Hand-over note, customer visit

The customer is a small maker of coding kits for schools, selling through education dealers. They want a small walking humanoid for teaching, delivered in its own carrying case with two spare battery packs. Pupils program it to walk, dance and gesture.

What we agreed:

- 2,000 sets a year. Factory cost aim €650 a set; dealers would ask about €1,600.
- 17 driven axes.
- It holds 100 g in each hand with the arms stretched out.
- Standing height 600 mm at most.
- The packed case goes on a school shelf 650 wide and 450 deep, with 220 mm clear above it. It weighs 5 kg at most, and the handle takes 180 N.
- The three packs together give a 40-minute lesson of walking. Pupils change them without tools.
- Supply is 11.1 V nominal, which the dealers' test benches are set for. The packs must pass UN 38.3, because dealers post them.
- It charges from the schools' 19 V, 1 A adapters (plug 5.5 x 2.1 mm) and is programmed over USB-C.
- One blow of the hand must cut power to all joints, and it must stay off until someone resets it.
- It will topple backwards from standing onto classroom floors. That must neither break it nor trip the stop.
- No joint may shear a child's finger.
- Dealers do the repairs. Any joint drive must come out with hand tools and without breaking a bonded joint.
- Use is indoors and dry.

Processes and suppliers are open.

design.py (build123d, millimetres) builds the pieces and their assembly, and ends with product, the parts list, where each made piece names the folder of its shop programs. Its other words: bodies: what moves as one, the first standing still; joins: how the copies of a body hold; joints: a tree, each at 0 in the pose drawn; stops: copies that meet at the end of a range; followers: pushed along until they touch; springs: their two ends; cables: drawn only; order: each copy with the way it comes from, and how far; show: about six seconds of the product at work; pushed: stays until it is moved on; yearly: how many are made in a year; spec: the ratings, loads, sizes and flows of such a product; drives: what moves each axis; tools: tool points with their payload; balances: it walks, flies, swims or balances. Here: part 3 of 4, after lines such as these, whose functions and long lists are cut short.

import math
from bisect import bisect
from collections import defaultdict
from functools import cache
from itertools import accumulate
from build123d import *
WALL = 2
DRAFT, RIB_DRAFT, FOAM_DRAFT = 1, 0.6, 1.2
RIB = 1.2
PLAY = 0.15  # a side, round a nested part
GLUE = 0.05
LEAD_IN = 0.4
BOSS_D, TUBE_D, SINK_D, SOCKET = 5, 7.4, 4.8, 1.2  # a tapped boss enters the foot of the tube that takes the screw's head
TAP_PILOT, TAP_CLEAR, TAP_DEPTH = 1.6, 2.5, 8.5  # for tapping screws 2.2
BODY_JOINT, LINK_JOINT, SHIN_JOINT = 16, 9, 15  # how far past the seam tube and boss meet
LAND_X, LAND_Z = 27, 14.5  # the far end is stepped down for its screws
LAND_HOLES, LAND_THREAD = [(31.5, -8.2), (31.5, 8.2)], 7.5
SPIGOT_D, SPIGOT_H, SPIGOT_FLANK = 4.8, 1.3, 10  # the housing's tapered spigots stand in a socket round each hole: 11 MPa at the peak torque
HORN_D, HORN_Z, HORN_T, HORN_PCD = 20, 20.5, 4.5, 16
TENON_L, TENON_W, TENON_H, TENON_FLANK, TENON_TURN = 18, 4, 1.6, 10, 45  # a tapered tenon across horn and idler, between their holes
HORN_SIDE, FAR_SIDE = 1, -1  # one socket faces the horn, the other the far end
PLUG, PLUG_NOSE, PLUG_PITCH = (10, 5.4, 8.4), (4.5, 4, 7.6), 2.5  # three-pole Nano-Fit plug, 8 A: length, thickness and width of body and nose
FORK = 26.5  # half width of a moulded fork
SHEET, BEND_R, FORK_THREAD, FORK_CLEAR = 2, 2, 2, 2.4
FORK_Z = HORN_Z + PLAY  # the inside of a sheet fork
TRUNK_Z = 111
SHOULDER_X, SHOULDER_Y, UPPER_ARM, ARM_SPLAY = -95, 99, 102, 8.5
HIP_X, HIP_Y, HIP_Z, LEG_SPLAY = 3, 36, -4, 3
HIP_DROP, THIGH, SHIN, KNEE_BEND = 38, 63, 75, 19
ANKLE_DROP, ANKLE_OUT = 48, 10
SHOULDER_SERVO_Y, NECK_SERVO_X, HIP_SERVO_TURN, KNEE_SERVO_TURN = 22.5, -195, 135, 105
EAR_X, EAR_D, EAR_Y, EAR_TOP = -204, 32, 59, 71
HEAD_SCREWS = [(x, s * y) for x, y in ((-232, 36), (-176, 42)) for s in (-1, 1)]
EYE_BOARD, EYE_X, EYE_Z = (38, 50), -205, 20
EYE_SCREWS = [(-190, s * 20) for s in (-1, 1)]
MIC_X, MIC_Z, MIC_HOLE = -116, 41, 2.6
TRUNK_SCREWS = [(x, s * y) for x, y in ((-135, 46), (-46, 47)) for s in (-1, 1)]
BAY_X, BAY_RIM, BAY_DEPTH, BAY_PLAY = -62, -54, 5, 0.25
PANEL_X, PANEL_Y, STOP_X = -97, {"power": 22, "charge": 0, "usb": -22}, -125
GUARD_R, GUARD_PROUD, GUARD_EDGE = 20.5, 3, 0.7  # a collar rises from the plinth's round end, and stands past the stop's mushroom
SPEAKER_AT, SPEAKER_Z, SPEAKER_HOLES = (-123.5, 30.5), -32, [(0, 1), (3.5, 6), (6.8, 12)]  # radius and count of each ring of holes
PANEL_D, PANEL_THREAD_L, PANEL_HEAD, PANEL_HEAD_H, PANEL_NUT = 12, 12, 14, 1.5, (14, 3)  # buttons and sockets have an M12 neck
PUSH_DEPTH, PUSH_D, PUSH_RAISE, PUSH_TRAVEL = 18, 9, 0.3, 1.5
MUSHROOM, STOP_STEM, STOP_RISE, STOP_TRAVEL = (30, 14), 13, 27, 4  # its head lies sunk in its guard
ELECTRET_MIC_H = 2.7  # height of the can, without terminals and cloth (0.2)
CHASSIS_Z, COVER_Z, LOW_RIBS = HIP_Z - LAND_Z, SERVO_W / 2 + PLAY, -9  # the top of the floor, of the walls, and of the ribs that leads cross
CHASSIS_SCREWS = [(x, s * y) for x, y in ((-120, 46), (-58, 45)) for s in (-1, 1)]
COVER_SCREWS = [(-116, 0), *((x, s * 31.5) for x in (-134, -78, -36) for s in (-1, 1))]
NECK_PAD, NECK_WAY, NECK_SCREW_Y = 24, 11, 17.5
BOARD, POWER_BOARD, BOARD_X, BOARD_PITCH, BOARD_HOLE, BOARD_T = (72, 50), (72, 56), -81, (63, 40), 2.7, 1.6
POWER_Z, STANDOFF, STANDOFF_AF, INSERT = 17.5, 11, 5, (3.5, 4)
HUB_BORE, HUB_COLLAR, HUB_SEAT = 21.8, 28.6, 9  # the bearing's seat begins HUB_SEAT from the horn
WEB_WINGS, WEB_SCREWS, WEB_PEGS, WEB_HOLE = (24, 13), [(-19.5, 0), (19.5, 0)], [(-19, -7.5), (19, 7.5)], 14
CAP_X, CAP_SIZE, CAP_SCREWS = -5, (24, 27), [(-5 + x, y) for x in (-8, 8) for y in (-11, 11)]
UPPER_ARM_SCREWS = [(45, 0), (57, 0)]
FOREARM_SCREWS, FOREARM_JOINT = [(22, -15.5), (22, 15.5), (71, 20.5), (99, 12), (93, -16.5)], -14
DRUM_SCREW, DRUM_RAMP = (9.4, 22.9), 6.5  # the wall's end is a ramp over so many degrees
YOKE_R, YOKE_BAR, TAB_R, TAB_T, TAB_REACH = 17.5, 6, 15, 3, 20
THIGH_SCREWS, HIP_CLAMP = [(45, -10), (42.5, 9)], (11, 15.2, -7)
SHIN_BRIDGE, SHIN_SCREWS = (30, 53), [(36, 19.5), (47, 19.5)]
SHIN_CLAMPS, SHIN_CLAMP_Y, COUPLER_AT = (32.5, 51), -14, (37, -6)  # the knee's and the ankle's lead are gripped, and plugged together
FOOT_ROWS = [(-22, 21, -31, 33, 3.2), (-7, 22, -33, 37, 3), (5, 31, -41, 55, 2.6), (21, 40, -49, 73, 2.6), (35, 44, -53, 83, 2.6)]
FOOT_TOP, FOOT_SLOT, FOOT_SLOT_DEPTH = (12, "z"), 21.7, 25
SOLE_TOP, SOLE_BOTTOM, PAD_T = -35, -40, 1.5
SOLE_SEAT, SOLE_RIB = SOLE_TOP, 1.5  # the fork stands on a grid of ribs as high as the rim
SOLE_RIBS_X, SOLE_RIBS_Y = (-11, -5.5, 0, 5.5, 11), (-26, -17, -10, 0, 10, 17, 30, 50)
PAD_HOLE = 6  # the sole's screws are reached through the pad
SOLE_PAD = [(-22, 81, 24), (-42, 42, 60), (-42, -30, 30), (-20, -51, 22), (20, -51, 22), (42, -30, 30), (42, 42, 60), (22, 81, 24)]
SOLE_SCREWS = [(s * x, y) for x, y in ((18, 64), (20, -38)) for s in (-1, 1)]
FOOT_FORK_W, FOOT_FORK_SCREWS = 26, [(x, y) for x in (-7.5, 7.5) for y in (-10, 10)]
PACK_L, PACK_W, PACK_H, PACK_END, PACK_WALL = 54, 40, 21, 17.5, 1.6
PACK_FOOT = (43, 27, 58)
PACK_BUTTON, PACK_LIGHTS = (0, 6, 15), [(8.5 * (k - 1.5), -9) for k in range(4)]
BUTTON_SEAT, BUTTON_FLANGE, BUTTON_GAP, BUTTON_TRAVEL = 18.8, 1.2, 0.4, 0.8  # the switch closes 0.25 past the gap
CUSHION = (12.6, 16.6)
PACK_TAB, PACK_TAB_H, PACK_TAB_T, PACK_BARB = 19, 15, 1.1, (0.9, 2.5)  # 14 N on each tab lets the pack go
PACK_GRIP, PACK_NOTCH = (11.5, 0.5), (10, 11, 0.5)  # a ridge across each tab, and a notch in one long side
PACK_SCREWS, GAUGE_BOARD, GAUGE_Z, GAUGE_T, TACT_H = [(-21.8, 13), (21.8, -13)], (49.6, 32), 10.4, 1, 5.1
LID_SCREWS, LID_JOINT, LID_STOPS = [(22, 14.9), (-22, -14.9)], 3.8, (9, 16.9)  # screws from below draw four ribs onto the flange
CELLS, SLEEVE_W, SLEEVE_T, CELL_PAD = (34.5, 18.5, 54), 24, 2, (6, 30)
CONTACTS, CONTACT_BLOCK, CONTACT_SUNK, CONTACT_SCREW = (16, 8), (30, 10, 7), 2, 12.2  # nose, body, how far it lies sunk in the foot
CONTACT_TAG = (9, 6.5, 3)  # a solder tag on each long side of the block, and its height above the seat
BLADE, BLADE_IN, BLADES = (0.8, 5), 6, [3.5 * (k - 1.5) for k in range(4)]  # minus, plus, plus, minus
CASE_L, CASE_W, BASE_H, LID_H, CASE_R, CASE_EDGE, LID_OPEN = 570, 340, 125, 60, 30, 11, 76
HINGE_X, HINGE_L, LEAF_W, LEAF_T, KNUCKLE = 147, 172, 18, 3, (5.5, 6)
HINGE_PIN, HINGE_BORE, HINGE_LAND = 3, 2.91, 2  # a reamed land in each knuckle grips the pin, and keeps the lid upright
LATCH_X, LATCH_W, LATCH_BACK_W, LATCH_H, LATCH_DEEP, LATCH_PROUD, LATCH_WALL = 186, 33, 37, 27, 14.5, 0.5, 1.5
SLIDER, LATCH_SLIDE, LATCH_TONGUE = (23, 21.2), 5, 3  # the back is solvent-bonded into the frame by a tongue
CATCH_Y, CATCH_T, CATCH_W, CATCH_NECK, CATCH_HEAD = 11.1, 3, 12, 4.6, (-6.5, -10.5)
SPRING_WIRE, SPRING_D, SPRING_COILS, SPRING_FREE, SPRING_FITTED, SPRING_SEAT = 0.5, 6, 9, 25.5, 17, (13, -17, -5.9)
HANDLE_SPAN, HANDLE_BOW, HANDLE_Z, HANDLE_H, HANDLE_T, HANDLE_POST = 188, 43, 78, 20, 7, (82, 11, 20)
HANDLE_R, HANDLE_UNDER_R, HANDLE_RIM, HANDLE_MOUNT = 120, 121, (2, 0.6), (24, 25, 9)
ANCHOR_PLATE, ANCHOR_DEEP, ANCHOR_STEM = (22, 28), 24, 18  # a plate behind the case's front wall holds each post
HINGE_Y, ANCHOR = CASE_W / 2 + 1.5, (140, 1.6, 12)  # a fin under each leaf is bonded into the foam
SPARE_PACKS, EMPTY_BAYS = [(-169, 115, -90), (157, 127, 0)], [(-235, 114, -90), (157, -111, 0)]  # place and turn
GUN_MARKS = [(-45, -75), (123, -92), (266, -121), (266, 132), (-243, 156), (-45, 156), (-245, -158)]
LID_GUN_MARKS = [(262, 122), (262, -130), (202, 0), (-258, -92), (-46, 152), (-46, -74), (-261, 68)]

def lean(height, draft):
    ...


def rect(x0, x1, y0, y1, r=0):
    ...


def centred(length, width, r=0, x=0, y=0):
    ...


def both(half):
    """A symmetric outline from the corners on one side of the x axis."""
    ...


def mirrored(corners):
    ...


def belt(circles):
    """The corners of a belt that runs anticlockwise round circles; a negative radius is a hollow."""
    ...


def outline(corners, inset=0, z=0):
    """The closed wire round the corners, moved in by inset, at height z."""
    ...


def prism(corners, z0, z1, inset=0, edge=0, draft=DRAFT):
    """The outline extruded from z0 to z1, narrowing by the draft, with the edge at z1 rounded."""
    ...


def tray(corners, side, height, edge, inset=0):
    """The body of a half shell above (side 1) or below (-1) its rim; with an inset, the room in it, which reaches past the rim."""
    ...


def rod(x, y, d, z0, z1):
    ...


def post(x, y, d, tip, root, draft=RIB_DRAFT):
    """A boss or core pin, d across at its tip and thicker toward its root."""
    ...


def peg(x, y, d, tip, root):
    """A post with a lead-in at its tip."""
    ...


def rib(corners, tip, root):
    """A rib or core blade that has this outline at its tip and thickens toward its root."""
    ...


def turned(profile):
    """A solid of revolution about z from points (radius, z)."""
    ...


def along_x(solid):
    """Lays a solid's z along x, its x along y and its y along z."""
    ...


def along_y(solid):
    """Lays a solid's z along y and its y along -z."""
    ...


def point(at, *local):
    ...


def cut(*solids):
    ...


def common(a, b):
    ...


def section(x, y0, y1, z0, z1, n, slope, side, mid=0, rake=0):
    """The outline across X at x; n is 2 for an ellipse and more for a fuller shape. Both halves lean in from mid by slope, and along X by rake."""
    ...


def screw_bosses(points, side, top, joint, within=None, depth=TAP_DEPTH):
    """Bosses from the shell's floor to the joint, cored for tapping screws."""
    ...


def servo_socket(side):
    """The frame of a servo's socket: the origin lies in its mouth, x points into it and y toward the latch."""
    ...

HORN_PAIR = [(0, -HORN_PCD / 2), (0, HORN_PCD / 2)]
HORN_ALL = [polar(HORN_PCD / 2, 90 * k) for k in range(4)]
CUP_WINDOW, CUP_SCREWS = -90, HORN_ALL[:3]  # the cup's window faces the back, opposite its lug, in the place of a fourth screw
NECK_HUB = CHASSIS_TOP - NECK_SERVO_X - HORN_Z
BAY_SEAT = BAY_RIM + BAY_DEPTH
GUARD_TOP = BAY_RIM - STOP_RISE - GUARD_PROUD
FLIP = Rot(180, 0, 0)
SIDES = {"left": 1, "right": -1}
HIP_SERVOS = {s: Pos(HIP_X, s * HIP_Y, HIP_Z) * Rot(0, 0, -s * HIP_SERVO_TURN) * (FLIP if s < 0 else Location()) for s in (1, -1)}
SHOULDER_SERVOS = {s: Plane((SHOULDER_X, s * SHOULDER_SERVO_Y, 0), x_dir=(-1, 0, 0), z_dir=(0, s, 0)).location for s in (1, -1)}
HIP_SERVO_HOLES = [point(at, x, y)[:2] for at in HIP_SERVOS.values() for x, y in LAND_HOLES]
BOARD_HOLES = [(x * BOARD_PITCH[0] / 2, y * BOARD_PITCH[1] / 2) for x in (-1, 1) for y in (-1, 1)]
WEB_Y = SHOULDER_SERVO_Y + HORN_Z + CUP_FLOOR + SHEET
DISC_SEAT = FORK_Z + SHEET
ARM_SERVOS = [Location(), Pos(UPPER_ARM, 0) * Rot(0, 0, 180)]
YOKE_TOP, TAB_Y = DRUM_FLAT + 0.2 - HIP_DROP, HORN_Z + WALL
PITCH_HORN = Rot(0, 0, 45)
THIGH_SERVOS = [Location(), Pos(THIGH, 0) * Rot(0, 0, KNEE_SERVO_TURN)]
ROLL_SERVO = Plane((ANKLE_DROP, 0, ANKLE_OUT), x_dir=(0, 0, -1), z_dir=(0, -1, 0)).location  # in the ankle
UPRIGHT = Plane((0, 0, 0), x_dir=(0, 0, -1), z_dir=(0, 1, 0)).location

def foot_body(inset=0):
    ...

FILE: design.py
def foot_slot(wall=0):
    """The gap between toe and heel that the ankle swings in; with a wall, the block that its two faces are left from."""
    low, high, floor = (
        FOOT_SLOT + 1.3, FOOT_SLOT + 1.3 + wall * 0.6, 4 - FOOT_SLOT_DEPTH
    ) if wall else (FOOT_SLOT, FOOT_SLOT + 0.6, -FOOT_SLOT_DEPTH)
    return along_x(prism([(-low, floor, 0 if wall else 3), (low, floor, 0 if wall else 3), (high, 30, 0), (-high, 30, 0)], -60, 60, draft=0))


def fork_gap():
    return along_y(prism(
        [
            (-FOOT_FORK_W / 2 - 2, 40, 0),
            (FOOT_FORK_W / 2 + 2, 40, 0),
            (FOOT_FORK_W / 2 + 1, -FOOT_FORK_W / 2 - 1, 10),
            (-FOOT_FORK_W / 2 - 1, -FOOT_FORK_W / 2 - 1, 10),
        ],
        -27,
        27,
        draft=0,
    ))


def make_foot_cover():
    with BuildPart() as cover:
        add(foot_body())
        cut(foot_body(WALL) - foot_slot(WALL), foot_slot(), common(fork_gap(), foot_body(WALL - 0.2)))
        screw_bosses(SOLE_SCREWS, 1, 10, SOLE_TOP, foot_body(WALL / 2), 10)
    return cover.part


def sole_body(inset=0):
    _, half, heel, toe, n = FOOT_ROWS[-1]
    levels = [(SOLE_TOP + bool(inset), inset), (SOLE_BOTTOM + inset, inset + 0.3)]
    return UPRIGHT * Solid.make_loft([section(-z, gap - half, half - gap, heel + gap, toe - gap, n, 0, 0) for z, gap in levels], ruled=True)


def make_sole():
    middle = sole_body(WALL / 2)
    ribs = [centred(SOLE_RIB, 150, x=x, y=15) for x in SOLE_RIBS_X] + [centred(100, SOLE_RIB, y=y) for y in SOLE_RIBS_Y]
    with BuildPart() as sole:
        add(sole_body())
        cut(sole_body(WALL))
        add([common(rib(corners, SOLE_SEAT, SOLE_BOTTOM + 1), middle) for corners in ribs])
        for points, seat, d in ((FOOT_FORK_SCREWS, SOLE_SEAT, FORK_CLEAR), (SOLE_SCREWS, SOLE_TOP, TAP_CLEAR)):
            add([post(x, y, SINK_D + 3.2, seat, SOLE_BOTTOM + 1) for x, y in points])
            for x, y in points:
                cut(post(x, y, SINK_D, seat - WALL, SOLE_BOTTOM - 1), rod(x, y, d, SOLE_BOTTOM, seat + 1))
    return sole.part


def make_sole_pad():
    with BuildPart() as pad:
        add(prism(SOLE_PAD, SOLE_BOTTOM - PAD_T, SOLE_BOTTOM, draft=0))
        cut(*(rod(x, y, PAD_HOLE, SOLE_BOTTOM - PAD_T, SOLE_BOTTOM) for x, y in FOOT_FORK_SCREWS + SOLE_SCREWS))
    return pad.part


# ======== Battery pack: the origin lies on the face that it is seated by

PACK_ARCH = ((PACK_L / 2) ** 2 + (PACK_H - PACK_END) ** 2) / (2 * (PACK_H - PACK_END))


def pack_body(inset=0):
    arch = along_y(rod(0, PACK_ARCH - PACK_H, 2 * (PACK_ARCH - inset), -40, 40))
    solid = common(prism(centred(PACK_L, PACK_W, 4), -bool(inset), 25, inset), arch).solid()
    return solid if inset else solid.fillet(1.5, solid.faces().sort_by(Axis.Z)[-1].edges())


def pack_slits():
    return [rib(centred(5, 1.1, x=a * PACK_L / 2, y=b * (PACK_TAB + 1.1) / 2), PACK_TAB_H, -1) for a in (-1, 1) for b in (-1, 1)]


def pack_notch():
    width, height, depth = PACK_NOTCH
    return prism(rect(-width / 2, width / 2, PACK_W / 2 - depth - lean(height, DRAFT), PACK_W / 2 + 2, 0.5), -1, height)


def make_pack_lid():
    (reach, high), (z, proud), end, (x, y, d) = PACK_BARB, PACK_GRIP, PACK_L / 2, PACK_BUTTON
    face = end - lean(z, DRAFT)
    barb = [(end - 1, 0), (end, 0), (end + reach, high - 0.7), (end + reach, high), (end - 1, high)]
    grip = [(face - 0.3, z - 1.2), (face + proud, z - 0.3), (face + proud, z + 0.3), (face - 0.3, z + 1.2)]
    with BuildPart() as lid:
        add(pack_body())
        cut(pack_body(PACK_WALL), *pack_slits(), pack_notch(), prism(centred(PACK_L - 2 * PACK_TAB_T, PACK_TAB + 1), -1, PACK_TAB_H - 0.5))
        for s in (-1, 1):  # each end's tab has a barb with a lead-in, and a ridge for the finger
            add([along_y(prism([(s * u, -v, 0) for u, v in shape], 1.5 - PACK_TAB / 2, PACK_TAB / 2 - 1.5, draft=0)) for shape in (barb, grip)])
        add(rod(x, y, d + 3.4, BUTTON_SEAT, PACK_H - 1))  # a flat for the button's flange
        cut(rod(x, y, d, 12, 25))
        cut(*(rod(u, v, 2.4, 12, 25) for u, v in PACK_LIGHTS))
        middle, (u, v) = pack_body(PACK_WALL / 2), LID_STOPS
        add([common(rib(rect(a * u - 0.5, a * u + 0.5, b * v, b * PACK_W / 2), PACK_WALL, PACK_H), middle) for a in (-1, 1) for b in (-1, 1)])
        for u, v in LID_SCREWS:  # each boss is joined to its corner
            add(common(rib(rect(u, math.copysign(end, u), v, math.copysign(PACK_W / 2, v)), LID_JOINT + LEAD_IN, PACK_H), middle))
        screw_bosses(LID_SCREWS, 1, PACK_H, LID_JOINT, middle, 12)
    return lid.part


def make_pack_button():
    r, flange, board = PACK_BUTTON[2] / 2 - 0.3, BUTTON_SEAT - BUTTON_FLANGE, GAUGE_Z + GAUGE_T
    stem = board + TACT_H + BUTTON_GAP
    with BuildPart() as button:  # the cushion lifts it against the lid; two feet stop it on the board
        add(turned([
            (0, stem), (1.2, stem), (1.3, PACK_H - 1.5), (r - 1.5, PACK_H - 1.5), (r - 1.4, flange), (r + 1.4, flange),
            (r + 1.4, BUTTON_SEAT), (r, BUTTON_SEAT), (r, PACK_H - 0.5), (r - 0.5, PACK_H), (0, PACK_H),
        ]))
        add([post(0, s * (CUSHION[0] / 2 - 1.3), 2.2, board + BUTTON_TRAVEL, PACK_H - 1) for s in (-1, 1)])
    return button.part


def make_button_cushion():
    with BuildPart() as cushion:  # drawn as the button squeezes it
        with BuildSketch(Plane.XY.offset(GAUGE_Z + GAUGE_T)):
            Circle(CUSHION[1] / 2)
            Circle(CUSHION[0] / 2, mode=Mode.SUBTRACT)
        extrude(amount=BUTTON_SEAT - BUTTON_FLANGE + 0.3 - GAUGE_Z - GAUGE_T)
    return cushion.part


def pack_foot(inset=0):
    length, width, depth = PACK_FOOT
    return prism(centred(length, width, 3), 1 + 2 * bool(inset), inset - depth, inset)


CONTACT_Z = CONTACT_SUNK - PACK_FOOT[2]  # the face of the contact block
CONTACT_SCREWS = [(s * CONTACT_SCREW, 0) for s in (-1, 1)]
CELLS_Z = CONTACT_Z + PACK_WALL + CONTACT_BLOCK[2] + SLEEVE_T

def contact_recess(wall=0):
    """The hollow under the foot, which keeps the contacts and their screws off a table; with a wall, the step that it makes inside."""
    return rib(centred(CONTACT_BLOCK[0] + 2 * wall, CONTACT_BLOCK[1] + 2 * wall, 2 + wall), CONTACT_Z + wall, min(wall, 1.5) - 1 - PACK_FOOT[2])


def make_pack_base():
    with BuildPart() as base:
        add(prism(centred(PACK_L, PACK_W, 4), 0, PACK_WALL, PACK_WALL + 0.12))
        cut(*(prism(centred(6, PACK_TAB + 2, x=s * PACK_L / 2), -1, 3, draft=0) for s in (-1, 1)))  # room for the tabs to give
        add(pack_foot())
        cut(pack_foot(PACK_WALL))
        add(contact_recess(PACK_WALL))
        cut(contact_recess(), prism(centred(*CONTACTS, 1), CONTACT_Z - 1, CONTACT_Z + 3, -PLAY, draft=0))
        cut(*(rod(x, y, TAP_CLEAR, CONTACT_Z - 1, CONTACT_Z + 3) for x, y in CONTACT_SCREWS))
        screw_bosses(PACK_SCREWS, -1, 0, GAUGE_Z, depth=6.5)
        for x, y in LID_SCREWS:  # the heads lie sunk in the flange
            add(post(x, y, 6.4, LID_JOINT, 1))
            cut(post(x, y, 4.5, LID_JOINT - PACK_WALL, -1), rod(x, y, TAP_CLEAR, 0, LID_JOINT + 1))
    return base.part


def make_cells():
    with BuildPart() as cells:
        add(prism(centred(*CELLS[:2], 2), CELLS_Z, CELLS_Z + CELLS[2], draft=0))
    return cells.part


def make_cell_sleeve():
    half, foot = CELLS[1] / 2, PACK_FOOT[1] / 2 - PACK_WALL
    low, high = ((foot - lean(3 - z, DRAFT), z) for z in (CELLS_Z - SLEEVE_T, GAUGE_Z))
    with BuildPart() as sleeve:  # drawn as walls, contact block and board squeeze it
        with BuildSketch(Plane.YZ):
            add(Face(outline([(*low, 2), (*high, 2), (-high[0], high[1], 2), (-low[0], low[1], 2)])))
            add(Face(outline(rect(-half, half, CELLS_Z, CELLS_Z + CELLS[2]))), mode=Mode.SUBTRACT)
        extrude(amount=SLEEVE_W / 2, both=True)
    return sleeve.part


def make_cell_pad():
    (width, length), end, foot = CELL_PAD, CELLS[0] / 2, PACK_FOOT[0] / 2 - PACK_WALL
    low, high = ((foot - lean(3 - z, DRAFT), z) for z in (CELLS_Z + (CELLS[2] + s * length) / 2 for s in (-1, 1)))
    with BuildPart() as pad:  # drawn as the wall squeezes it
        with BuildSketch(Plane.XZ):
            Polygon((end, low[1]), low, high, (end, high[1]), align=None)
        extrude(amount=width / 2, both=True)
    return pad.part


def make_contact_plate():
    seat = CONTACT_Z + PACK_WALL
    with BuildPart() as block:  # a sprung contact lies 2 deep in each slot
        add([prism(centred(*CONTACTS, 1), CONTACT_Z, seat, draft=0), prism(centred(*CONTACT_BLOCK[:2], 1), seat, seat + CONTACT_BLOCK[2], draft=0)])
        for x in BLADES:
            slot = centred(BLADE[0], BLADE[1] + 0.6, x=x)
            cut(prism(slot, CONTACT_Z, CONTACT_Z + BLADE_IN + 1, draft=0), prism(slot, CONTACT_Z, CONTACT_Z + 0.8, -0.6, draft=40))
        cut(*(rod(x, y, TAP_PILOT, seat, seat + 6) for x, y in CONTACT_SCREWS))
        x, y, z = CONTACT_TAG
        add([prism(rect(s * (x - 4), s * x, -s * 4, -s * (y + 2)), seat + z - 0.5, seat + z, draft=0) for s in (-1, 1)])
    return block.part


# ======== Case


def case_blank(side, height):
    return prism(centred(CASE_L, CASE_W, CASE_R), 0, side * height, edge=CASE_EDGE, draft=DRAFT)


def foam_pockets(side, pockets, marks):
    """Pockets (outline, depth, radius at the floor), the marks of the filling guns and the seats of the hinges."""
    for corners, depth, edge in pockets:
        cut(prism(corners, -side, side * depth, edge=edge, draft=FOAM_DRAFT))
    cut(*(post(x, y, 21, side * 0.8, -side, 10) for x, y in marks))
    for x in (-HINGE_X, HINGE_X):
        cut(prism(rect(x - HINGE_L / 2 - 0.3, x + HINGE_L / 2 + 0.3, HINGE_Y - LEAF_W - 0.3, HINGE_Y + 6, 5), -side, side * LEAF_T, draft=0))
        cut(rib(centred(ANCHOR[0], ANCHOR[1] + 0.1, x=x, y=HINGE_Y - LEAF_W / 2), side * (LEAF_T + ANCHOR[2] + 0.5), -side))


def pack_bay(x, y, turn):
    """The pocket for a pack's foot, relieved at its corners."""
    length, width, depth = PACK_FOOT
    ears = [post(a * (length / 2 - 1), b * (width / 2 - 1), 7, -depth - 2, 1, DRAFT) for a in (-1, 1) for b in (-1, 1)]
    return Pos(x, y) * Rot(0, 0, turn) * prism(centred(length, width), 1, -depth - 2).fuse(*ears)


# Place, slider and the way that it opens: toward the middle, so that no knock frees both.
LATCHES = [(Pos(-s * LATCH_X, -CASE_W / 2) * Rot(90, 0, 0), slider, s) for slider, s in (("Latch slider", 1), ("Latch slider right", -1))]
HANDLE_FRAME = Pos(0, lean(BASE_H - HANDLE_Z - HANDLE_H / 2, DRAFT) - CASE_W / 2, HANDLE_Z - BASE_H) * Rot(90, 0, 0)


def handle_holes(reach=2):
    x, d, _ = HANDLE_POST
    return [HANDLE_FRAME * post(s * x, 0, d + GLUE, -ANCHOR_DEEP - 1, reach) for s in (-1, 1)]


def anchor_seats():
    wall, floor = HANDLE_FRAME.position.Y + ANCHOR_DEEP + 0.15, HANDLE_FRAME.position.Z - ANCHOR_PLATE[1] / 2 - 0.5
    return [
        rib(rect(x - ANCHOR_PLATE[0] / 2 - 0.3, x + ANCHOR_PLATE[0] / 2 + 0.3, wall, wall + ANCHOR_STEM + 6), floor, 1)
        for x in (-HANDLE_POST[0], HANDLE_POST[0])
    ]


def latch_seats():
    """Dovetails, open to the top and the front."""
    back, front = (latch_width(z) / 2 + GLUE for z in (-LATCH_DEEP, 5))
    corners = [(-back, LATCH_DEEP, 0), (back, LATCH_DEEP, 0), (front, -5, 0), (-front, -5, 0)]
    return [Pos(x, -CASE_W / 2) * rib(corners, -LATCH_H, 1) for x in (-LATCH_X, LATCH_X)]


def make_case_base():
    with BuildPart() as base:  # the origin lies in its upper face
        add(case_blank(-1, BASE_H))
        foam_pockets(-1, base_pockets(), GUN_MARKS)
        cut(*(pack_bay(*place) for place in SPARE_PACKS + EMPTY_BAYS))
        cut(*latch_seats(), *anchor_seats(), *handle_holes())
    return base.part


def base_pockets():
    shared = [
        (belt([(-206, -19, 49), (-160, -37, 12), (-160, 37, 12), (-206, 19, 49), (-208, 0, 51.5)]), 65, 10),  # head
        (rect(-222, -186, -72, 72, 8), 31, 0),  # ears
        (both([(-155, 46, 16), (-141, 66, 20), (-139, 76, 4), (-52, 76, 5), (-52, 65, 5), (-25, 62, 5), (10, 48, 5)]), 62, 0),  # trunk
        (rect(-113, -35, -44, 44, 8), 73, 0),  # the plinth on its back
        (centred(50, 68, 6, x=BAY_X), 88, 0),  # the pack in it
        (centred(2 * GUARD_R + 13, 2 * GUARD_R + 13, 12, x=STOP_X), BASE_H - TRUNK_Z - GUARD_TOP + 3, 0),  # and the stop button's guard
        (rect(-124, -58, -146, 146, 10), 45, 0),  # shoulders
        (both([(-33, 81, 4), (8, 81, 4)]), 46, 0),  # hips
    ]
    paired = [
        (rect(-70, -25, 85, 131, 3), 35, 0),  # upper arm
        ([(-33, 70, 3), (100, 70, 3), (100, 84, 3), (117, 92, 12), (117, 146, 24), (-33, 146, 12)], 41, 0),  # forearm and hand
        ([(-10, 3, 2), (9, 3, 2), (14, 7, 5), (110, 9, 20), (200, 14, 3), (200, 80, 3), (-10, 80, 3)], 66, 0),  # leg
        ([(196, 10, 3), (267, 10, 3), (267, 104, 3), (249, 104, 3), (249, 146, 4), (196, 146, 6)], 97, 0),  # foot
    ]
    accessories = [
        (rect(-263, -232, -143, -95, 3), 50, 0),
        (rect(-236, -217, -128, -108, 1), 50, 0),
        (
            [(-221, -145, 3), (-141, -145, 3), (-141, -130, 3), (-120, -130, 1), (-120, -108, 1), (-141, -108, 2), (-141, -91, 3), (-221, -91, 3)],
            38,
            0,
        ),
        (rect(-212, -152, -141, -97, 8), 62, 0),
        (rect(126, 266, -146, -138, 4), 60, 0),
        (rect(131, 200, 70, 90, 5), 66, 0),
    ]
    return shared + paired + [(mirrored(c), depth, edge) for c, depth, edge in paired] + accessories


def lid_pockets():
    shared = [
        (belt([(-206, -17, 48), (-176, -28, 26), (-176, 28, 26), (-206, 17, 48), (-207, 0, 50)]), 38, 20),  # head
        (both([(-154, 44, 10), (-124, 90, 5), (-110, 90, 5)]), 33, 0),  # top of the chest
        (rect(-140, -30, -62, 62, 10), 37, 0),  # chest
        (rect(-125, -58, -142, 142, 8), 46, 0),  # shoulders
        (rect(-40, 12, -30, 30, 5), 28, 0),  # belly
        *((centred(52, 66, 4, x=x, y=110), 24, 0) for x in (-231, -171)),  # the spare packs by the head
        *((centred(40, 52, 10, x=x, y=-115), 44, 0) for x in (-221, -167)),
        (rect(117, 192, 102, 151, 3), 22, 0),  # the spare pack by the foot
    ]
    paired = [
        (rect(-66, -30, 86, 134, 2), 7, 0),  # upper arm
        ([(-35, 14, 4), (0, 8.5, 10), (88, 8.5, 2), (88, 142, 2), (-35, 142, 8)], 46, 0),  # forearm and thigh
        (rect(80, 120, 84, 142, 2), 14, 0),  # hand
        (rect(80, 120, 8.5, 69, 2), 27, 0),  # knee
    ]
    feet = [(113, 10, 2), (265, 13, 3), (265, 104, 3), (248, 104, 3), (248, 142, 8)]
    ribbed = [
        (feet + [(165, 142, 2), (165, 74, 6), (113, 74, 2)], 46, 0),
        (mirrored(feet + [(163, 142, 2), (163, 114, 7), (144, 114, 7), (144, 142, 2), (113, 142, 2)]), 46, 0),
    ]
    return shared + paired + [(mirrored(c), depth, edge) for c, depth, edge in paired] + ribbed


def make_case_lid():
    with BuildPart() as lid:  # the origin lies in its lower face
        add(case_blank(1, LID_H))
        foam_pockets(1, lid_pockets(), LID_GUN_MARKS)
        cut(*(rib(centred(CATCH_W, CATCH_T + 0.1, x=s * LATCH_X, y=CATCH_Y - CASE_W / 2), 15.5, -1) for s in (-1, 1)))
    return lid.part


def knuckles():
    return [(-HINGE_L / 2, KNUCKLE[1] - HINGE_L / 2), (HINGE_L / 2 - 2 * KNUCKLE[1] - 0.4, HINGE_L / 2 - KNUCKLE[1] - 0.4)]


def knuckle_bores(bore, reach):
    """Each knuckle's bore from its outer end: wide at first, then the land."""
    (x0, inner), (outer, x1) = knuckles()
    return [
        along_x(rod(0, 0, bore, x - s * 0.5, x + s * 3) + rod(0, 0, HINGE_PIN + 0.3, x + s * HINGE_LAND, x + s * (KNUCKLE[1] + reach)))
        for x, s in ((inner, -1), (outer, 1))
    ]


def hinge_leaf(bore):
    end, d = HINGE_L / 2, KNUCKLE[0]
    with BuildPart() as leaf:  # the pin lies along x; the lid's leaf is the same, turned over
        add(prism([(-end, -LEAF_W, 5), (end, -LEAF_W, 5), (end, -HINGE_PIN / 2 - 0.5, 0), (-end, -HINGE_PIN / 2 - 0.5, 0)], -LEAF_T, 0, draft=0))
        add(rib(centred(*ANCHOR[:2], y=-LEAF_W / 2), -LEAF_T - ANCHOR[2], -1))
        for x0, x1 in knuckles():
            cut(prism(rect(-x1 - 0.4, -x0 + 0.4, -d / 2 - 0.5, 0), 1, -LEAF_T - 1, draft=0))  # room for the other leaf's knuckle
        for x0, x1 in knuckles():
            add([along_x(rod(0, 0, d, x0, x1)), prism(rect(x0, x1, -d, 0.5), -LEAF_T, 0, draft=0)])
        cut(*knuckle_bores(bore, 0.2))
    return leaf.part


def make_hinge_leaf():
    return hinge_leaf(HINGE_BORE)


def make_hinge_pin():
    with BuildPart() as pin:
        add(along_x(rod(0, 0, HINGE_PIN, -HINGE_L / 2, HINGE_L / 2)))
        chamfer(pin.edges().filter_by(GeomType.CIRCLE), LEAD_IN)
    return pin.part


# The latch and the handle have z outward from the case's front and y up.


LATCH_SEAM, LATCH_FACE = LATCH_WALL - LATCH_DEEP, LATCH_PROUD - LATCH_WALL  # the two inner faces that the slider runs between


def latch_width(z):
    return LATCH_W + (LATCH_BACK_W - LATCH_W) * (LATCH_PROUD - z) / (LATCH_PROUD + LATCH_DEEP)


def latch_body(inset=0):
    return Solid.make_loft(
        [
            outline(centred(latch_width(z), LATCH_H - 2 * lean(z - LATCH_SEAM, RIB_DRAFT), 0.8, y=-LATCH_H / 2), inset, z)
            for z in (LATCH_SEAM - bool(inset), LATCH_PROUD - inset)
        ],
        ruled=True,
    )


def latch_slot():
    """The notch that the catch comes down through."""
    return prism(centred(CATCH_W + 1.4, 2 * LATCH_WALL + 1.2), -LATCH_DEEP, CATCH_T / 2 + 0.4 - CATCH_Y)


def make_latch_frame():
    with BuildPart() as frame:
        add(latch_body())
        cut(latch_body(LATCH_WALL), latch_slot())
        cut(prism(centred(SLIDER[0] + LATCH_SLIDE, SLIDER[1] + 0.4, 1, y=-LATCH_H / 2), -2, 2, draft=0))
    return frame.part


def make_latch_back():
    (x, y, z), half, tip = SPRING_SEAT, latch_width(LATCH_SEAM) / 2, LATCH_SEAM + LATCH_TONGUE
    with BuildPart() as back:  # it takes the thumb's push and seats the spring of a left or a right slider
        add(common(latch_body(LATCH_WALL + GLUE), prism(rect(-half, half, -LATCH_H, -LATCH_WALL - 1), LATCH_SEAM - 1, tip)))
        cut(rib(rect(LATCH_WALL + 1.6 - half, half - LATCH_WALL - 1.6, LATCH_WALL + 1.3 - LATCH_H, 0), LATCH_SEAM - 2, tip + 1))
        add(prism(centred(2 * half, LATCH_H, 0.8, y=-LATCH_H / 2), LATCH_SEAM, -LATCH_DEEP))
        add(rib(centred(2 * x + 2, RIB, y=y), z - SPRING_D / 2 - 0.2, LATCH_SEAM - 1))
        add([rib(rect(s * (x + 0.08), s * (x + 2.3), y - 2.9, y + 2.9), z + 2.7, LATCH_SEAM - 1) for s in (-1, 1)])
    return back.part


def make_latch_slider():
    y, face, back = -LATCH_H / 2, LATCH_FACE - PLAY, LATCH_SEAM + PLAY
    (x, v, z), top, low = SPRING_SEAT, -LATCH_WALL - 0.45, CATCH_HEAD[0] + 0.3
    tip, lug = (CATCH_NECK + LATCH_SLIDE) / 2 + 0.3, x - SPRING_FITTED + LATCH_SLIDE / 2 - 0.05
    with BuildPart() as slider:
        add(prism(centred(SLIDER[0] + 1.6, LATCH_H - 2 * LATCH_WALL - 0.6, 1, y=y), face, face - 1.6))
        add(prism(centred(*SLIDER, 1, y=y), face - 0.5, LATCH_PROUD - 0.2, draft=0))
        add(prism(centred(5, SLIDER[1] - 0.6, 1, y=y), 0, 2.2, draft=35))  # for the thumb
        # Two runners cage the spring, which pushes on the lug between them; the catch's head presses the bolt back by its ramp
        add([rib(centred(22, RIB, y=v + s * (SPRING_D / 2 + 1)), back, face - 1) for s in (-1, 1)])
        add(rib(rect(lug - 1.5, lug, v - 4, v + 4), z - SPRING_D / 2 + 0.1, face - 1))
        add(rib([(tip, low, 0), (tip + 5, low, 0), (tip + 5, top, 0), (tip + 3.6, top, 0), (tip, top - 3.6, 0)], back, face - 1))
    return slider.part


def make_latch_slider_right():
    with BuildPart() as slider:
        add(make_latch_slider().solid().mirror(Plane.YZ))
    return slider.part


def make_latch_spring():
    with BuildPart() as spring:
        add(rod(0, 0, SPRING_D, 0, SPRING_FITTED))
        cut(rod(0, 0, SPRING_D - 2 * SPRING_WIRE, 0, SPRING_FITTED))
    return spring.part


def make_latch_catch():
    half, neck, (hook, end) = CATCH_W / 2, CATCH_NECK / 2, CATCH_HEAD
    side = [(half, 15, 1), (half, -LATCH_WALL, 0.5), (neck, -LATCH_WALL, 0.5), (neck, hook, 0.3), (half, hook, 0.4), (half, end, 3.5)]
    with BuildPart() as catch:  # a T, with its anchor in the lid
        add(prism(side + [(-x, y, r) for x, y, r in reversed(side)], -CATCH_Y - CATCH_T / 2, CATCH_T / 2 - CATCH_Y))
    return catch.part


def handle_arch(inset, r=HANDLE_R):
    return along_y(rod(0, r - HANDLE_BOW, 2 * (r - inset), -20, 20))


def handle_body(inset=0):
    """The strap, and the two mounts that it rises from."""
    (length, width, height), end = HANDLE_MOUNT, HANDLE_SPAN / 2
    skin = inset + HANDLE_RIM[1] * bool(inset)
    strap = common(prism(centred(HANDLE_SPAN - 10, HANDLE_H, 4), -bool(inset), HANDLE_BOW + 2, inset), handle_arch(skin)).solid()
    mount = tray(both([(end - length - 2 * inset, width / 2, 1), (end, width / 2, 10)]), 1, height, 0.9, inset)
    strap = strap if inset else strap.fillet(0.9, strap.faces().sort_by(Axis.Z)[-1].edges())
    return strap.fuse(mount, Rot(0, 0, 180) * mount)


def handle_room():
    """Room for the fingers, which runs out as a wedge between the strap and each mount."""
    reach = HANDLE_POST[0] - HANDLE_POST[1] / 2 - 1
    return common(prism(centred(2 * reach, HANDLE_H + 0.4), -1, HANDLE_BOW), handle_arch(HANDLE_T, HANDLE_UNDER_R + HANDLE_T))


def make_handle():
    (x, d, length), (rim, sunk) = HANDLE_POST, HANDLE_RIM
    middle = handle_body(WALL / 2)
    with BuildPart() as handle:
        add(handle_body())
        cut(rib(centred(2 * x - 4, HANDLE_H - 2 * rim - 1.6, 3), 5, HANDLE_BOW + 1) - handle_arch(sunk))  # a ridge stays along each edge
        cut(handle_body(WALL))
        add([common(rib(centred(RIB, HANDLE_MOUNT[1], x=s * u), 0, HANDLE_BOW), middle) for u in (15, 45, x - 3, x + 2) for s in (-1, 1)])
        add(common(rib(centred(2 * x, RIB), 0, HANDLE_BOW), middle))
        cut(handle_room())
        add([common(post(s * x, 0, d, -length, HANDLE_BOW), middle + prism(centred(HANDLE_SPAN, d + 2), -length, 0)) for s in (-1, 1)])
        cut(*(common(post(s * x, 0, d - 4.4, HANDLE_BOW, -length - 1), handle_arch(WALL + sunk + 0.1)) for s in (-1, 1)))
    return handle.part


def make_handle_anchor():
    tip = ANCHOR_STEM - ANCHOR_DEEP
    d = HANDLE_POST[1] - 4.4 + 2 * lean(HANDLE_BOW - tip, RIB_DRAFT) - 2 * GLUE
    with BuildPart() as anchor:  # its stem is bonded into the handle's hollow post
        add(prism(centred(*ANCHOR_PLATE, 3), -ANCHOR_DEEP, -ANCHOR_DEEP - 2.5))
        add(peg(0, 0, d, tip, -ANCHOR_DEEP - 1))
        cut(post(0, 0, d - 3.6, tip - WALL, -ANCHOR_DEEP - 3))
    return anchor.part


# ======== Where every copy stands, and in which order it is fitted

PLACES, BODIES, JOINS, SPRINGS, ORDER = defaultdict(list), defaultdict(list), [], [], []
SERVOS = {}  # joint: case, output and the case's place
PACKS = []  # body and place


TRUNK = Pos(0, 0, TRUNK_Z)
BASE = Pos(0, 0, BASE_H)
LID = BASE * Pos(0, HINGE_Y) * Rot(-LID_OPEN, 0, 0) * Pos(0, -HINGE_Y)


def way(at, *local):
    return [round(v, 6) for v in (at * Pos(*local)).position - at.position]


def copy_of(piece, at, body):
    PLACES[piece].append(at)
    BODIES[body].append(name := f"{piece}-{len(PLACES[piece])}")
    return name


def put(steps, copies, direction=(0, 0, 1), travel=40):
    steps.append({"put": copies, "from": list(direction), "travel": travel} if steps else {"put": copies})


def fit(steps, piece, at, body, local=(0, 0, 1), travel=40):
    """One copy, which comes in along a direction of its own frame."""
    put(steps, [name := copy_of(piece, at, body)], way(at, *local), travel)
    return name


def screw_in(steps, piece, at, points, z, side, body, travel=45):
    """Screws whose heads bear at z in the frame at and lie toward side."""
    put(steps, [copy_of(piece, at * Pos(x, y, z) * (FLIP if side < 0 else Location()), body) for x, y in points], way(at, 0, 0, side), travel)


def bring(steps, name, inner, direction, travel):
    steps.append({"group": name, "steps": inner})
    put(steps, ["@" + name], direction, travel)


def plug_in(steps, at, body, socket):
    """A plug is laid before the mouth of the socket whose frame is at, and pushed home."""
    steps.append({"put": [plug := copy_of("Bus plug", at, body)], "path": [way(at, -PLUG_NOSE[0] - 0.5, 0, 0), way(at, 0, 20, 0)]})
    JOINS.append([plug, socket, "snap"])


def servo(steps, joint, at, body, horn, horn_body, local=(0, 0, 1), plugs=(HORN_SIDE, FAR_SIDE)):
    """A servo gets its leads on the bench, and is laid in with them."""
    inner, pair = [], [copy_of("Servo case", at, body), copy_of("Servo output", horn, horn_body)]
    SERVOS[joint] = (*pair, at)
    put(inner, pair)
    for side in plugs:
        plug_in(inner, at * servo_socket(side), body, pair[0])
    bring(steps, f"{joint} servo", inner, way(at, *local), 45)


def hub_and_bearing(steps, piece, hub, fixed, turning):
    at, stem = hub * Pos(0, 0, HUB_SEAT), fit(steps, piece, hub, turning)
    pair = [copy_of("Bearing inner ring", at, turning), copy_of("Bearing outer ring", at, fixed)]
    put(steps, pair, way(hub, 0, 0, -1), 20)
    JOINS.append([pair[0], stem, "press"])


def pack(at, body):
    steps, inner = [], []
    base = fit(steps, "Pack base", at, body)
    PACKS.append((body, at))
    fit(steps, "Contact plate", at, body, travel=70)  # with its two leads soldered on; they stand out of the well
    screw_in(steps, "Board screw", at, CONTACT_SCREWS, CONTACT_Z, -1, body)
    cells = fit(inner, "Cells", at, body)
    JOINS.append([fit(inner, "Cell sleeve", at, body, (1, 0, 0)), cells, "glue"])
    JOINS.extend([fit(inner, "Cell pad", at * Rot(0, 0, turn), body, (1, 0, 0)), cells, "glue"] for turn in (0, 180))
    bring(steps, f"{cells} in its sleeve", inner, way(at, 0, 0, 1), 70)  # the leads are then soldered to their top, above the rim
    board = fit(steps, "Gauge board", at * Pos(0, 0, GAUGE_Z), body)  # its lead is plugged in while it lies open
    screw_in(steps, "Board screw", at, PACK_SCREWS, GAUGE_Z + GAUGE_T, 1, body)
    JOINS.append([fit(steps, "Button cushion", at * Pos(*PACK_BUTTON[:2]), body), board, "glue"])
    fit(steps, "Pack button", at * Pos(*PACK_BUTTON[:2]), f"button {len(PACKS)}")
    lid = fit(steps, "Pack lid", at, body)
    screw_in(steps, "Shell screw", at, LID_SCREWS, LID_JOINT - PACK_WALL, -1, body, 70)
    return steps, lid, base


def arm_frames(s):
    pitch = TRUNK * Pos(SHOULDER_X, 0) * (FLIP if s < 0 else Location())
    upper = TRUNK * Pos(SHOULDER_X, s * SHOULDER_Y) * Rot(0, 0, s * ARM_SPLAY)
    return pitch, upper, Pos(point(upper, UPPER_ARM, 0, 0)) * (FLIP if s > 0 else Location())


def arm(side):
    """Upper arm and forearm. The shoulder's lead hangs out of the closed arm, with its plug free."""
    pitch, upper, fore = arm_frames(SIDES[side])
    steps, link, hand = [], f"{side} upper arm", f"{side} forearm"
    fit(steps, "Upper arm back", upper, link)
    servo(
        steps,
        f"{side} shoulder roll",
        upper * (FLIP if side == "left" else Location()),
        link,
        Pos(upper.position) * (FLIP if side == "left" else Location()),
        f"{side} shoulder",
        (0, 0, -SIDES[side]),
    )
    elbow = upper * ARM_SERVOS[1] * (FLIP if side == "left" else Location())
    servo(steps, f"{side} elbow", elbow, link, fore, hand, (0, 0, -SIDES[side]), [FAR_SIDE])
    screw_in(steps, "Servo screw", upper, [point(at, x, y, 0)[:2] for at in ARM_SERVOS for x, y in LAND_HOLES], -LAND_Z - WALL, -1, link)
    fit(steps, "Upper arm front", upper, link)
    screw_in(steps, "Shell screw", upper, UPPER_ARM_SCREWS, LINK_JOINT - WALL, -1, link)
    halves = []
    for piece, s in (("Forearm shell", -1), ("Forearm cover", 1)):
        halves.append(fit(steps, piece, fore, hand, (0, 0, s), 50))
        screw_in(steps, "Horn screw", fore, HORN_PAIR, s * (HORN_Z + WALL), s, hand)
    screw_in(steps, "Shell screw", fore, FOREARM_SCREWS, FOREARM_JOINT + WALL, 1, hand, 55)
    for half, turn in zip(halves, (FLIP, Location())):
        JOINS.append([fit(steps, "Wrist band", fore * turn, hand), half, "glue"])
    return steps


def cup_frame(s):
    return TRUNK * SHOULDER_SERVOS[s] * Pos(0, 0, HORN_Z) * Rot(0, 0, 90 - 90 * s)


def shoulder(steps, side):
    pitch, upper, _ = arm_frames(s := SIDES[side])
    body, outward = f"{side} shoulder", pitch * Rot(-90, 0, 0)
    hub, inner = cup_frame(s), []
    hub_and_bearing(inner, "Shoulder cup", hub, "trunk", body)
    bring(steps, f"{side} cup", inner, [0, s, 0], 20)
    screw_in(steps, "Horn screw", hub, CUP_SCREWS, WALL, 1, body)
    inner = []
    fork = fit(inner, "Shoulder fork", outward * Pos(0, 0, WEB_Y), body)
    JOINS.append([fit(inner, "Grommet", outward * Pos(0, 0, WEB_Y - SHEET / 2), body, (0, 0, -1), 10), fork, "snap"])
    bring(steps, f"{side} fork", inner, [0, s, 0], 40)
    screw_in(steps, "Board screw", outward, WEB_SCREWS, WEB_Y, 1, body, 60)
    bring(steps, f"{side} arm", arm(side), way(Rot(0, 0, s * TENON_TURN), 1, 0, 0), 60)
    case, _, at = SERVOS[f"{side} shoulder pitch"]  # the arm's plug is threaded through grommet and hub, and comes out under the chassis
    plug_in(steps, at * servo_socket(-s), "trunk", case)
    for turn in (Location(), FLIP):
        face = Pos(upper.position) * turn
        screw_in(steps, "Horn screw", face * Rot(0, 0, 90), HORN_PAIR, DISC_SEAT, 1, body)
        disc = fit(steps, "Shoulder disc", face, body)
        screw_in(steps, "Short screw", face, CAP_SCREWS, DISC_SEAT + WALL, 1, body)
        JOINS.append([fit(steps, "Shoulder cap", face, body), disc, "glue"])


def leg_frames(s):
    """Hip, thigh, shin, ankle and foot. Thigh, shin and ankle have y forward, but the left ankle backward, and z along their pitch axis."""
    hip = TRUNK * Pos(HIP_X, s * HIP_Y, HIP_Z) * Rot(0, 0, s * LEG_SPLAY)
    thigh = hip * Pos(HIP_DROP, 0) * Rot(90, 0, 0)
    shin = thigh * Pos(THIGH, 0) * Rot(0, 0, -KNEE_BEND)
    ankle = shin * Pos(SHIN, 0) * Rot(0, 0, KNEE_BEND) * (FLIP if s > 0 else Location())
    return hip, thigh, shin, ankle, Plane(point(ankle, ANKLE_DROP, 0, ANKLE_OUT), x_dir=(0, -1, 0), z_dir=(-1, 0, 0)).location


def ankle_and_foot(side):
    _, _, shin, ankle, foot = leg_frames(s := SIDES[side])
    steps, link, body = [], f"{side} ankle", f"{side} foot"
    roll = ankle * ROLL_SERVO
    horn = foot * Rot(-90, 0, 0) * Rot(0, 0, -TENON_TURN)
    fit(steps, "Ankle shell", ankle, link)
    servo(steps, f"{side} ankle roll", roll, link, horn, body, (-1, 0, 0), [FAR_SIDE])
    for z in (-1, 1):
        screw_in(steps, "Servo screw", roll, LAND_HOLES, z * (LAND_Z + WALL), z, link)
    servo(steps, f"{side} ankle pitch", ankle * (FLIP if s > 0 else Location()), link, shin * Pos(SHIN, 0), f"{side} shin", (0, 0, -s))
    fit(steps, "Ankle cover", ankle, link)
    for z in (-1, 1):
        screw_in(steps, "Servo screw", ankle, LAND_HOLES, z * (LAND_Z + WALL), z, link)
    fit(steps, "Foot fork", foot * Pos(0, 0, SOLE_SEAT + SHEET), body, (0, 0, -1), 50)
    for z, turn in ((-1, 90), (1, 0)):
        screw_in(steps, "Horn screw", horn * Rot(0, 0, turn), HORN_PAIR, z * (FORK_Z + SHEET), z, body)
    sole = fit(steps, "Sole", foot, body, (0, 0, -1))
    screw_in(steps, "Short screw", foot, FOOT_FORK_SCREWS, SOLE_SEAT - WALL, -1, body)
    put(steps, [copy_of("Foot cover", foot, body)], way(ankle, -1, 0, 0), 110)
    screw_in(steps, "Shell screw", foot, SOLE_SCREWS, SOLE_TOP - WALL, -1, body)
    JOINS.append([fit(steps, "Sole pad", foot, body, (0, 0, -1)), sole, "glue"])
    return steps


COUPLER_SEAT = Pos(*COUPLER_AT, FORK - WALL - GLUE - PLUG[1] / 2 - 0.6) * Rot(-90, 0, 0)  # in the shin


def leg(side):
    """Thigh, shin, ankle and foot. Thigh and ankle are each closed on a lead of their own, and the two are plugged together in the open shin."""
    _, thigh, shin, _, _ = leg_frames(SIDES[side])
    steps, link, body = [], f"{side} thigh", f"{side} shin"
    cover = fit(steps, "Thigh cover", thigh, link)
    servo(steps, f"{side} hip pitch", thigh, link, thigh * PITCH_HORN, f"{side} hip")
    servo(steps, f"{side} knee", thigh * THIGH_SERVOS[1] * FLIP, link, shin, body, (0, 0, -1))
    screw_in(steps, "Servo screw", thigh, [point(at, x, y, 0)[:2] for at in THIGH_SERVOS for x, y in LAND_HOLES], -LAND_Z - WALL, -1, link)
    shell = fit(steps, "Thigh shell", thigh, link)
    screw_in(steps, "Shell screw", thigh, THIGH_SCREWS, LINK_JOINT - WALL, -1, link)
    for piece, half in (("Knee cap a", shell), ("Knee cap b", cover)):
        JOINS.append([fit(steps, piece, thigh, link, (0, 1, 0)), half, "glue"])
    shell = fit(steps, "Shin shell", shin, body)
    bring(steps, f"{side} ankle and foot", ankle_and_foot(side), way(shin, 0, 0, -1), 90)
    JOINS.append([coupler := fit(steps, "Bus coupler", shin * COUPLER_SEAT, body, (0, 1, 0), 55), shell, "glue"])
    plug_in(steps, shin * COUPLER_SEAT, body, coupler)
    fit(steps, "Shin cover", shin, body, (0, 0, -1), 50)
    for z in (-1, 1):
        screw_in(steps, "Horn screw", shin, [(x, y) for x in (0, SHIN) for _, y in HORN_PAIR], z * (HORN_Z + WALL), z, body)
    screw_in(steps, "Shell screw", shin, SHIN_SCREWS, SHIN_JOINT - WALL, -1, body, 55)
    for turn in (Location(), FLIP):
        fit(steps, "Hip yoke", thigh * turn, f"{side} hip", travel=35)
        screw_in(steps, "Horn screw", thigh * turn * PITCH_HORN, HORN_PAIR, HORN_Z + WALL, 1, f"{side} hip")
    return steps


def drum_frame(s):
    return leg_frames(s)[0] * (FLIP if s < 0 else Location())


def hip(steps, side):
    at, drum, body = leg_frames(SIDES[side])[0], drum_frame(SIDES[side]), f"{side} hip"
    fit(steps, "Hip shutter", drum * Rot(0, 0, -LEG_SPLAY), f"{side} shutter", travel=45)
    for piece, z in (("Hip drum a", 1), ("Hip drum b", -1)):
        fit(steps, piece, drum, body, (0, 0, z))
    for z in (-1, 1):
        screw_in(steps, "Shell screw", drum, [(DRUM_SCREW[0], -z * DRUM_SCREW[1])], z * (SOCKET + WALL), z, body)
    bring(steps, f"{side} leg", leg(side), way(at, 1, 0, 0), 50)
    for z in (-1, 1):
        screw_in(steps, "Tab screw", at, HORN_PAIR, z * (TAB_Y + TAB_T + 0.1), z, body)


NECK = TRUNK * Plane((NECK_SERVO_X, 0, 0), x_dir=(0, 0, -1), z_dir=(1, 0, 0)).location
EYES = TRUNK * Pos(EYE_X, 0, EYE_Z)


def neck(steps):
    hub, inner = NECK * Pos(0, 0, HORN_Z), []
    hub_and_bearing(inner, "Neck hub", hub, "head", "trunk")
    servo(inner, "neck", NECK, "head", NECK, "trunk", (0, 0, -1), [HORN_SIDE])
    screw_in(inner, "Horn screw", hub, HORN_ALL, WALL, 1, "trunk")
    bring(steps, "neck", inner, [-1, 0, 0], 20)
    screw_in(steps, "Board screw", hub, [(0, s * NECK_SCREW_Y) for s in (-1, 1)], NECK_HUB + WALL, 1, "trunk", 15)


def head(steps):
    back = fit(steps, "Helmet back", TRUNK, "head", (0, 0, -1), 60)
    for s in (-1, 1):
        ear = copy_of("Ear cap", TRUNK * Pos(EAR_X, s * EAR_Y) * Rot(-s * 90, 0, 0), "head")
        put(steps, [ear])
        JOINS.append([ear, back, "glue"])
    inner = []
    front = fit(inner, "Helmet front", TRUNK, "head")
    JOINS.append([fit(inner, "Visor", TRUNK, "head"), front, "glue"])
    fit(inner, "Eye board", EYES, "head", (0, 0, -1))
    screw_in(inner, "Board screw", TRUNK, EYE_SCREWS, EYE_Z, -1, "head")
    bring(steps, "face", inner, [0, 0, 1], 60)
    screw_in(steps, "Shell screw", TRUNK, HEAD_SCREWS, BODY_JOINT - WALL, -1, "head", 70)


POWER = TRUNK * Pos(BOARD_X, 0, POWER_Z)
MAIN = POWER * Pos(0, 0, BOARD_T + STANDOFF)
BAY = TRUNK * Pos(BAY_X, 0, BAY_SEAT) * FLIP * Rot(0, 0, 90)
SPEAKER = TRUNK * Pos(*SPEAKER_AT, SPEAKER_Z) * Rot(0, 180, 0)
PANEL = {name: TRUNK * Pos(PANEL_X, y, BAY_RIM) * FLIP for name, y in PANEL_Y.items()} | {"stop": TRUNK * Pos(STOP_X, 0, BAY_RIM) * FLIP}
BUTTONS = {"power": (PANEL_HEAD_H, PUSH_TRAVEL), "stop": (STOP_RISE, STOP_TRAVEL)}  # height and travel

MIC = TRUNK * Pos(MIC_X, 0, MIC_Z - ELECTRET_MIC_H)


def chassis(steps):
    fit(steps, "Chassis", TRUNK, "trunk")
    neck(steps)
    for side, s in SIDES.items():
        servo(steps, f"{side} hip roll", TRUNK * HIP_SERVOS[s], "trunk", drum_frame(s), f"{side} hip", (0, 0, s), [FAR_SIDE])
        at = TRUNK * SHOULDER_SERVOS[s]
        servo(steps, f"{side} shoulder pitch", at, "trunk", at, f"{side} shoulder", (0, s, 0), [s])
        screw_in(steps, "Servo screw", at, LAND_HOLES, LAND_Z + WALL, 1, "trunk")
    screw_in(steps, "Servo screw", TRUNK, HIP_SERVO_HOLES, CHASSIS_Z - WALL, -1, "trunk")
    inner = []
    cover = fit(inner, "Chassis cover", TRUNK, "trunk")
    put(inner, inserts := [copy_of("Insert", POWER * Pos(x, y), "trunk") for x, y in BOARD_HOLES])
    JOINS.extend([insert, cover, "press"] for insert in inserts)
    bring(steps, "cover", inner, [0, 0, 1], 20)
    screw_in(steps, "Shell screw", TRUNK, COVER_SCREWS, COVER_Z + WALL, 1, "trunk")
    screw_in(steps, "Servo screw", TRUNK, HIP_SERVO_HOLES, HIP_Z + LAND_Z + WALL, 1, "trunk")


def robot():
    steps, inner = [], []
    chassis(steps)
    for side in SIDES:
        shoulder(steps, side)
        hip(steps, side)
    back = fit(inner, "Back shell", TRUNK, "trunk")
    put(inner, parts := [copy_of(f"Speaker {part}", SPEAKER, "trunk") for part in ("gasket", "basket", "cone", "terminals")])
    JOINS.append([parts[0], back, "glue"])
    for name in BUTTONS:
        at, piece = PANEL[name], name.title()
        put(inner, [copy_of(f"{piece} switch", at, "trunk"), copy_of(f"{piece} button", at, f"{name} button")], (0, 0, -1))
        fit(inner, f"{piece} nut", at, "trunk", (0, 0, -1))
    for name, piece in (("charge", "Charge"), ("usb", "USB")):
        fit(inner, f"{piece} socket", PANEL[name], "trunk")
        fit(inner, f"{piece} nut", PANEL[name], "trunk", (0, 0, -1))
    bring(steps, "back", inner, [0, 0, -1], 70)
    screw_in(steps, "Shell screw", TRUNK, CHASSIS_SCREWS, CHASSIS_Z, 1, "trunk", 60)
    inner = []
    board = fit(inner, "Power board", POWER, "trunk")
    JOINS.append([fit(inner, "Bay connector", BAY, "trunk"), board, "solder"])
    bring(steps, "power board", inner, [0, 0, 1], 40)
    put(steps, [copy_of("Short standoff", POWER * Pos(x, y, BOARD_T), "trunk") for x, y in BOARD_HOLES])
    fit(steps, "Main board", MAIN, "trunk")
    screw_in(steps, "Horn screw", MAIN, BOARD_HOLES, BOARD_T, 1, "trunk")
    inner = []
    chest = fit(inner, "Chest shell", TRUNK, "trunk")
    for piece in ("Belly panel", "Chest strip"):
        JOINS.append([fit(inner, piece, TRUNK, "trunk"), chest, "glue"])
    put(inner, parts := [copy_of(f"Microphone {part}", MIC, "trunk") for part in ("can", "cloth", "board", "terminals")], (0, 0, -1))
    JOINS.append([parts[0], chest, "glue"])
    bring(steps, "chest", inner, [0, 0, 1], 60)
    screw_in(steps, "Shell screw", TRUNK, TRUNK_SCREWS, BODY_JOINT - WALL, -1, "trunk", 70)
    head(steps)
    inner, lid, _ = pack(BAY, "trunk")
    bring(steps, "pack", inner, [0, 0, -1], 70)
    JOINS.append([lid, back, "snap"])
    return steps


def case(steps):
    """Fittings are bonded to the foam with a hot melt for polypropylene."""
    base = fit(steps, "Case base", BASE, "case")
    JOINS.append([handle := fit(steps, "Handle", BASE * HANDLE_FRAME, "case"), base, "glue"])
    for s in (-1, 1):
        JOINS.append([anchor := copy_of("Handle anchor", BASE * HANDLE_FRAME * Pos(s * HANDLE_POST[0], 0), "case"), handle, "glue"])
        steps.append({"put": [anchor], "path": [[0, ANCHOR_STEM + 1, 0], [0, 0, 70]]})
    inner = []
    lid = fit(inner, "Case lid", LID, "lid")
    for k, (at, slider, s) in enumerate(LATCHES, 1):
        latch, (x, y, z) = [], SPRING_SEAT
        frame = fit(latch, "Latch frame", BASE * at, "case")
        fit(latch, slider, BASE * at * Pos(-s * LATCH_SLIDE / 2, 0), f"slider {k}", (0, 0, -1))
        seat = BASE * at * Pos(s * x, y, z) * Rot(0, -s * 90, 0)
        put(latch, [spring := copy_of("Latch spring", seat, "case")], way(at, 0, 0, -1))
        SPRINGS.append({"copy": spring, "from": ["case", point(seat, 0, 0, 0)], "to": [f"slider {k}", point(seat, 0, 0, SPRING_FITTED)]})
        JOINS.append([fit(latch, "Latch back", BASE * at, "case", (0, 0, -1)), frame, "glue"])
        bring(steps, f"latch {k}", latch, [0, 0, 1], 35)
        JOINS.extend([[frame, base, "glue"], [fit(inner, "Latch catch", LID * at, "lid", (0, -1, 0)), lid, "glue"]])
    for x in (-HINGE_X, HINGE_X):
        JOINS.append([fit(steps, "Hinge leaf", BASE * Pos(x, HINGE_Y), "case"), base, "glue"])
        JOINS.append([fit(inner, "Hinge leaf", LID * Pos(x, HINGE_Y) * Rot(0, 180, 0), "lid"), lid, "glue"])
    for k, (x, y, turn) in enumerate(SPARE_PACKS):
        spare, _, foot = pack(BASE * Pos(x, y) * Rot(0, 0, turn), "case")
        bring(steps, f"spare pack {k + 1}", spare, [0, 0, 1], 70)
        JOINS.append([foot, base, "rests"])
    bring(steps, "robot", robot(), [0, 0, 1], 110)
    bring(steps, "lid", inner, [0, 0, 1], 30)
    for k, s in enumerate((-1, 1)):  # a pin is as tight in one leaf as in the other and may turn in either
        JOINS.append([fit(steps, "Hinge pin", BASE * Pos(s * HINGE_X, HINGE_Y), "case", (s, 0, 0), HINGE_L + 5), f"Hinge leaf-{2 * k + 1}", "press"])


case(ORDER)

WHITE, GREY, SLATE = "white plastic", "#b9bdc2 plastic", "#4f5663 plastic"
MADE = {
    "PC-ABS": {
        WHITE: "Helmet front, Helmet back, Ear cap, Chest shell, Back shell, Shoulder disc, Forearm shell, Forearm cover, "
        "Knee cap a, Knee cap b, Foot cover",
        GREY: "Shoulder cup, Shoulder cap, Upper arm front, Upper arm back, Hip drum a, Hip drum b, Thigh shell, Thigh cover, Ankle shell, Ankle cover",
        SLATE: "Latch catch",
    },
    "PC-ABS V0": {WHITE: "Pack lid, Pack base, Pack button"},
    "PA6-GF30": {WHITE: "Hip yoke, Shin shell, Shin cover", GREY: "Neck hub, Chassis, Chassis cover", SLATE: "Handle, Handle anchor"},
    "ABS": {GREY: "Belly panel, Chest strip", "#c9823f plastic": "Wrist band", "#262a33 plastic": "Sole", SLATE: "Latch frame, Latch back"},
    "PA6": {SLATE: "Hinge leaf", GREY: "Hip shutter"},
    "acetal (POM)": {SLATE: "Latch slider, Latch slider right"},
    "stainless steel 304": {"stainless steel": "Latch spring"},
    "PC": {"#262a33 plastic": "Visor"},  # smoked, so that the eyes shine through
    "foam": {"#aeacb2 foam": "Case base, Case lid"},
    "rubber NBR": {"black rubber": "Sole pad"},
    "aluminium 5052-H32": {"aluminium": "Foot fork", "black anodised aluminium": "Shoulder fork"},
    "brass C260": {"brass": "Hinge pin"},
    "FR4": {"green": "Power board, Main board, Eye board, Gauge board"},
}
PIECES = {
    name: {"folder": name.lower().replace(" ", "_"), "material": material, "finish": finish}
    for material, finishes in MADE.items() for finish, names in finishes.items() for name in names.split(", ")
}


def thread(d, pitch, start, end, male=False):
    return {"male": male, "d": d, "pitch": pitch, "from": list(start), "to": list(end)}


SERVO = (
    "serial bus servo 45.2 x 24.7 x 35, 9 to 12.6 V, coreless, 3.4 N m at stall, driver limited to 2 A (2.2 N m), steel gears, "
    "magnetic encoder, horn and idler with tenon, a locating socket at each screw, two latching 8 A sockets"
)
CHARGE_SOCKET = "DC panel socket 5.5 x 2.1, M12, 30 V, 2 A"
USB_SOCKET = "USB-C panel socket, M12, with its CC resistors and a screened lead to an SH 4 plug"
LOUDSPEAKER = "small loudspeaker 20 x 4, 8 ohm, 0.5 W"
PUSH_BUTTON = "panel push button 12 mm, latching, flush, 2 A"
STOP_BUTTON = "emergency stop button 16 mm, 20 deep, red mushroom 30, latches when struck, twist to release, 1 NC with positive opening, 2 A"
CAPSULE = "electret microphone capsule 6 x 2.7, solder pads, -42 dB"
PIECES |= {
    "Servo case": {
        "bought": SERVO,
        "material": "PA6-GF30",
        "finish": "black plastic",
        "grams": 46,
        "threads": [thread(2, 0.4, (x, y, s * (LAND_Z - SPIGOT_H - 0.2)), (x, y, s * (LAND_Z - LAND_THREAD))) for x, y in LAND_HOLES for s in (-1, 1)],
    },
    "Servo output": {
        "bought": SERVO,
        "material": "aluminium",
        "finish": "aluminium",
        "grams": 9,
        "threads": [thread(2.5, 0.45, (x, y, s * HORN_Z), (x, y, s * (HORN_Z - HORN_T))) for x, y in HORN_ALL for s in (-1, 1)],
    },
    "Bus plug": {"bought": "three-pole latching plug at 2.5 pitch, keyed, 8 A, crimped on its lead", "material": "PA6", "finish": "black plastic", "grams": 0.6},
    "Bus coupler": {
        "bought": "three-pole in-line socket at 2.5 pitch, keyed, 8 A, crimped on its lead", "material": "PA6", "finish": "black plastic", "grams": 0.8
    },
    "Bearing inner ring": {"bought": "BEARING 6805"},
    "Bearing outer ring": {"bought": "BEARING 6805"},
    # The machine screws are bought with a thread-locking patch, which their standard's name leaves out
    "Horn screw": {"bought": "ISO7045 M2.5x6", "finish": "blackened steel"},
    "Short screw": {"bought": "ISO7045 M2x4", "finish": "blackened steel"},
    "Tab screw": {"bought": "ISO7045 M2.5x8", "finish": "blackened steel"},
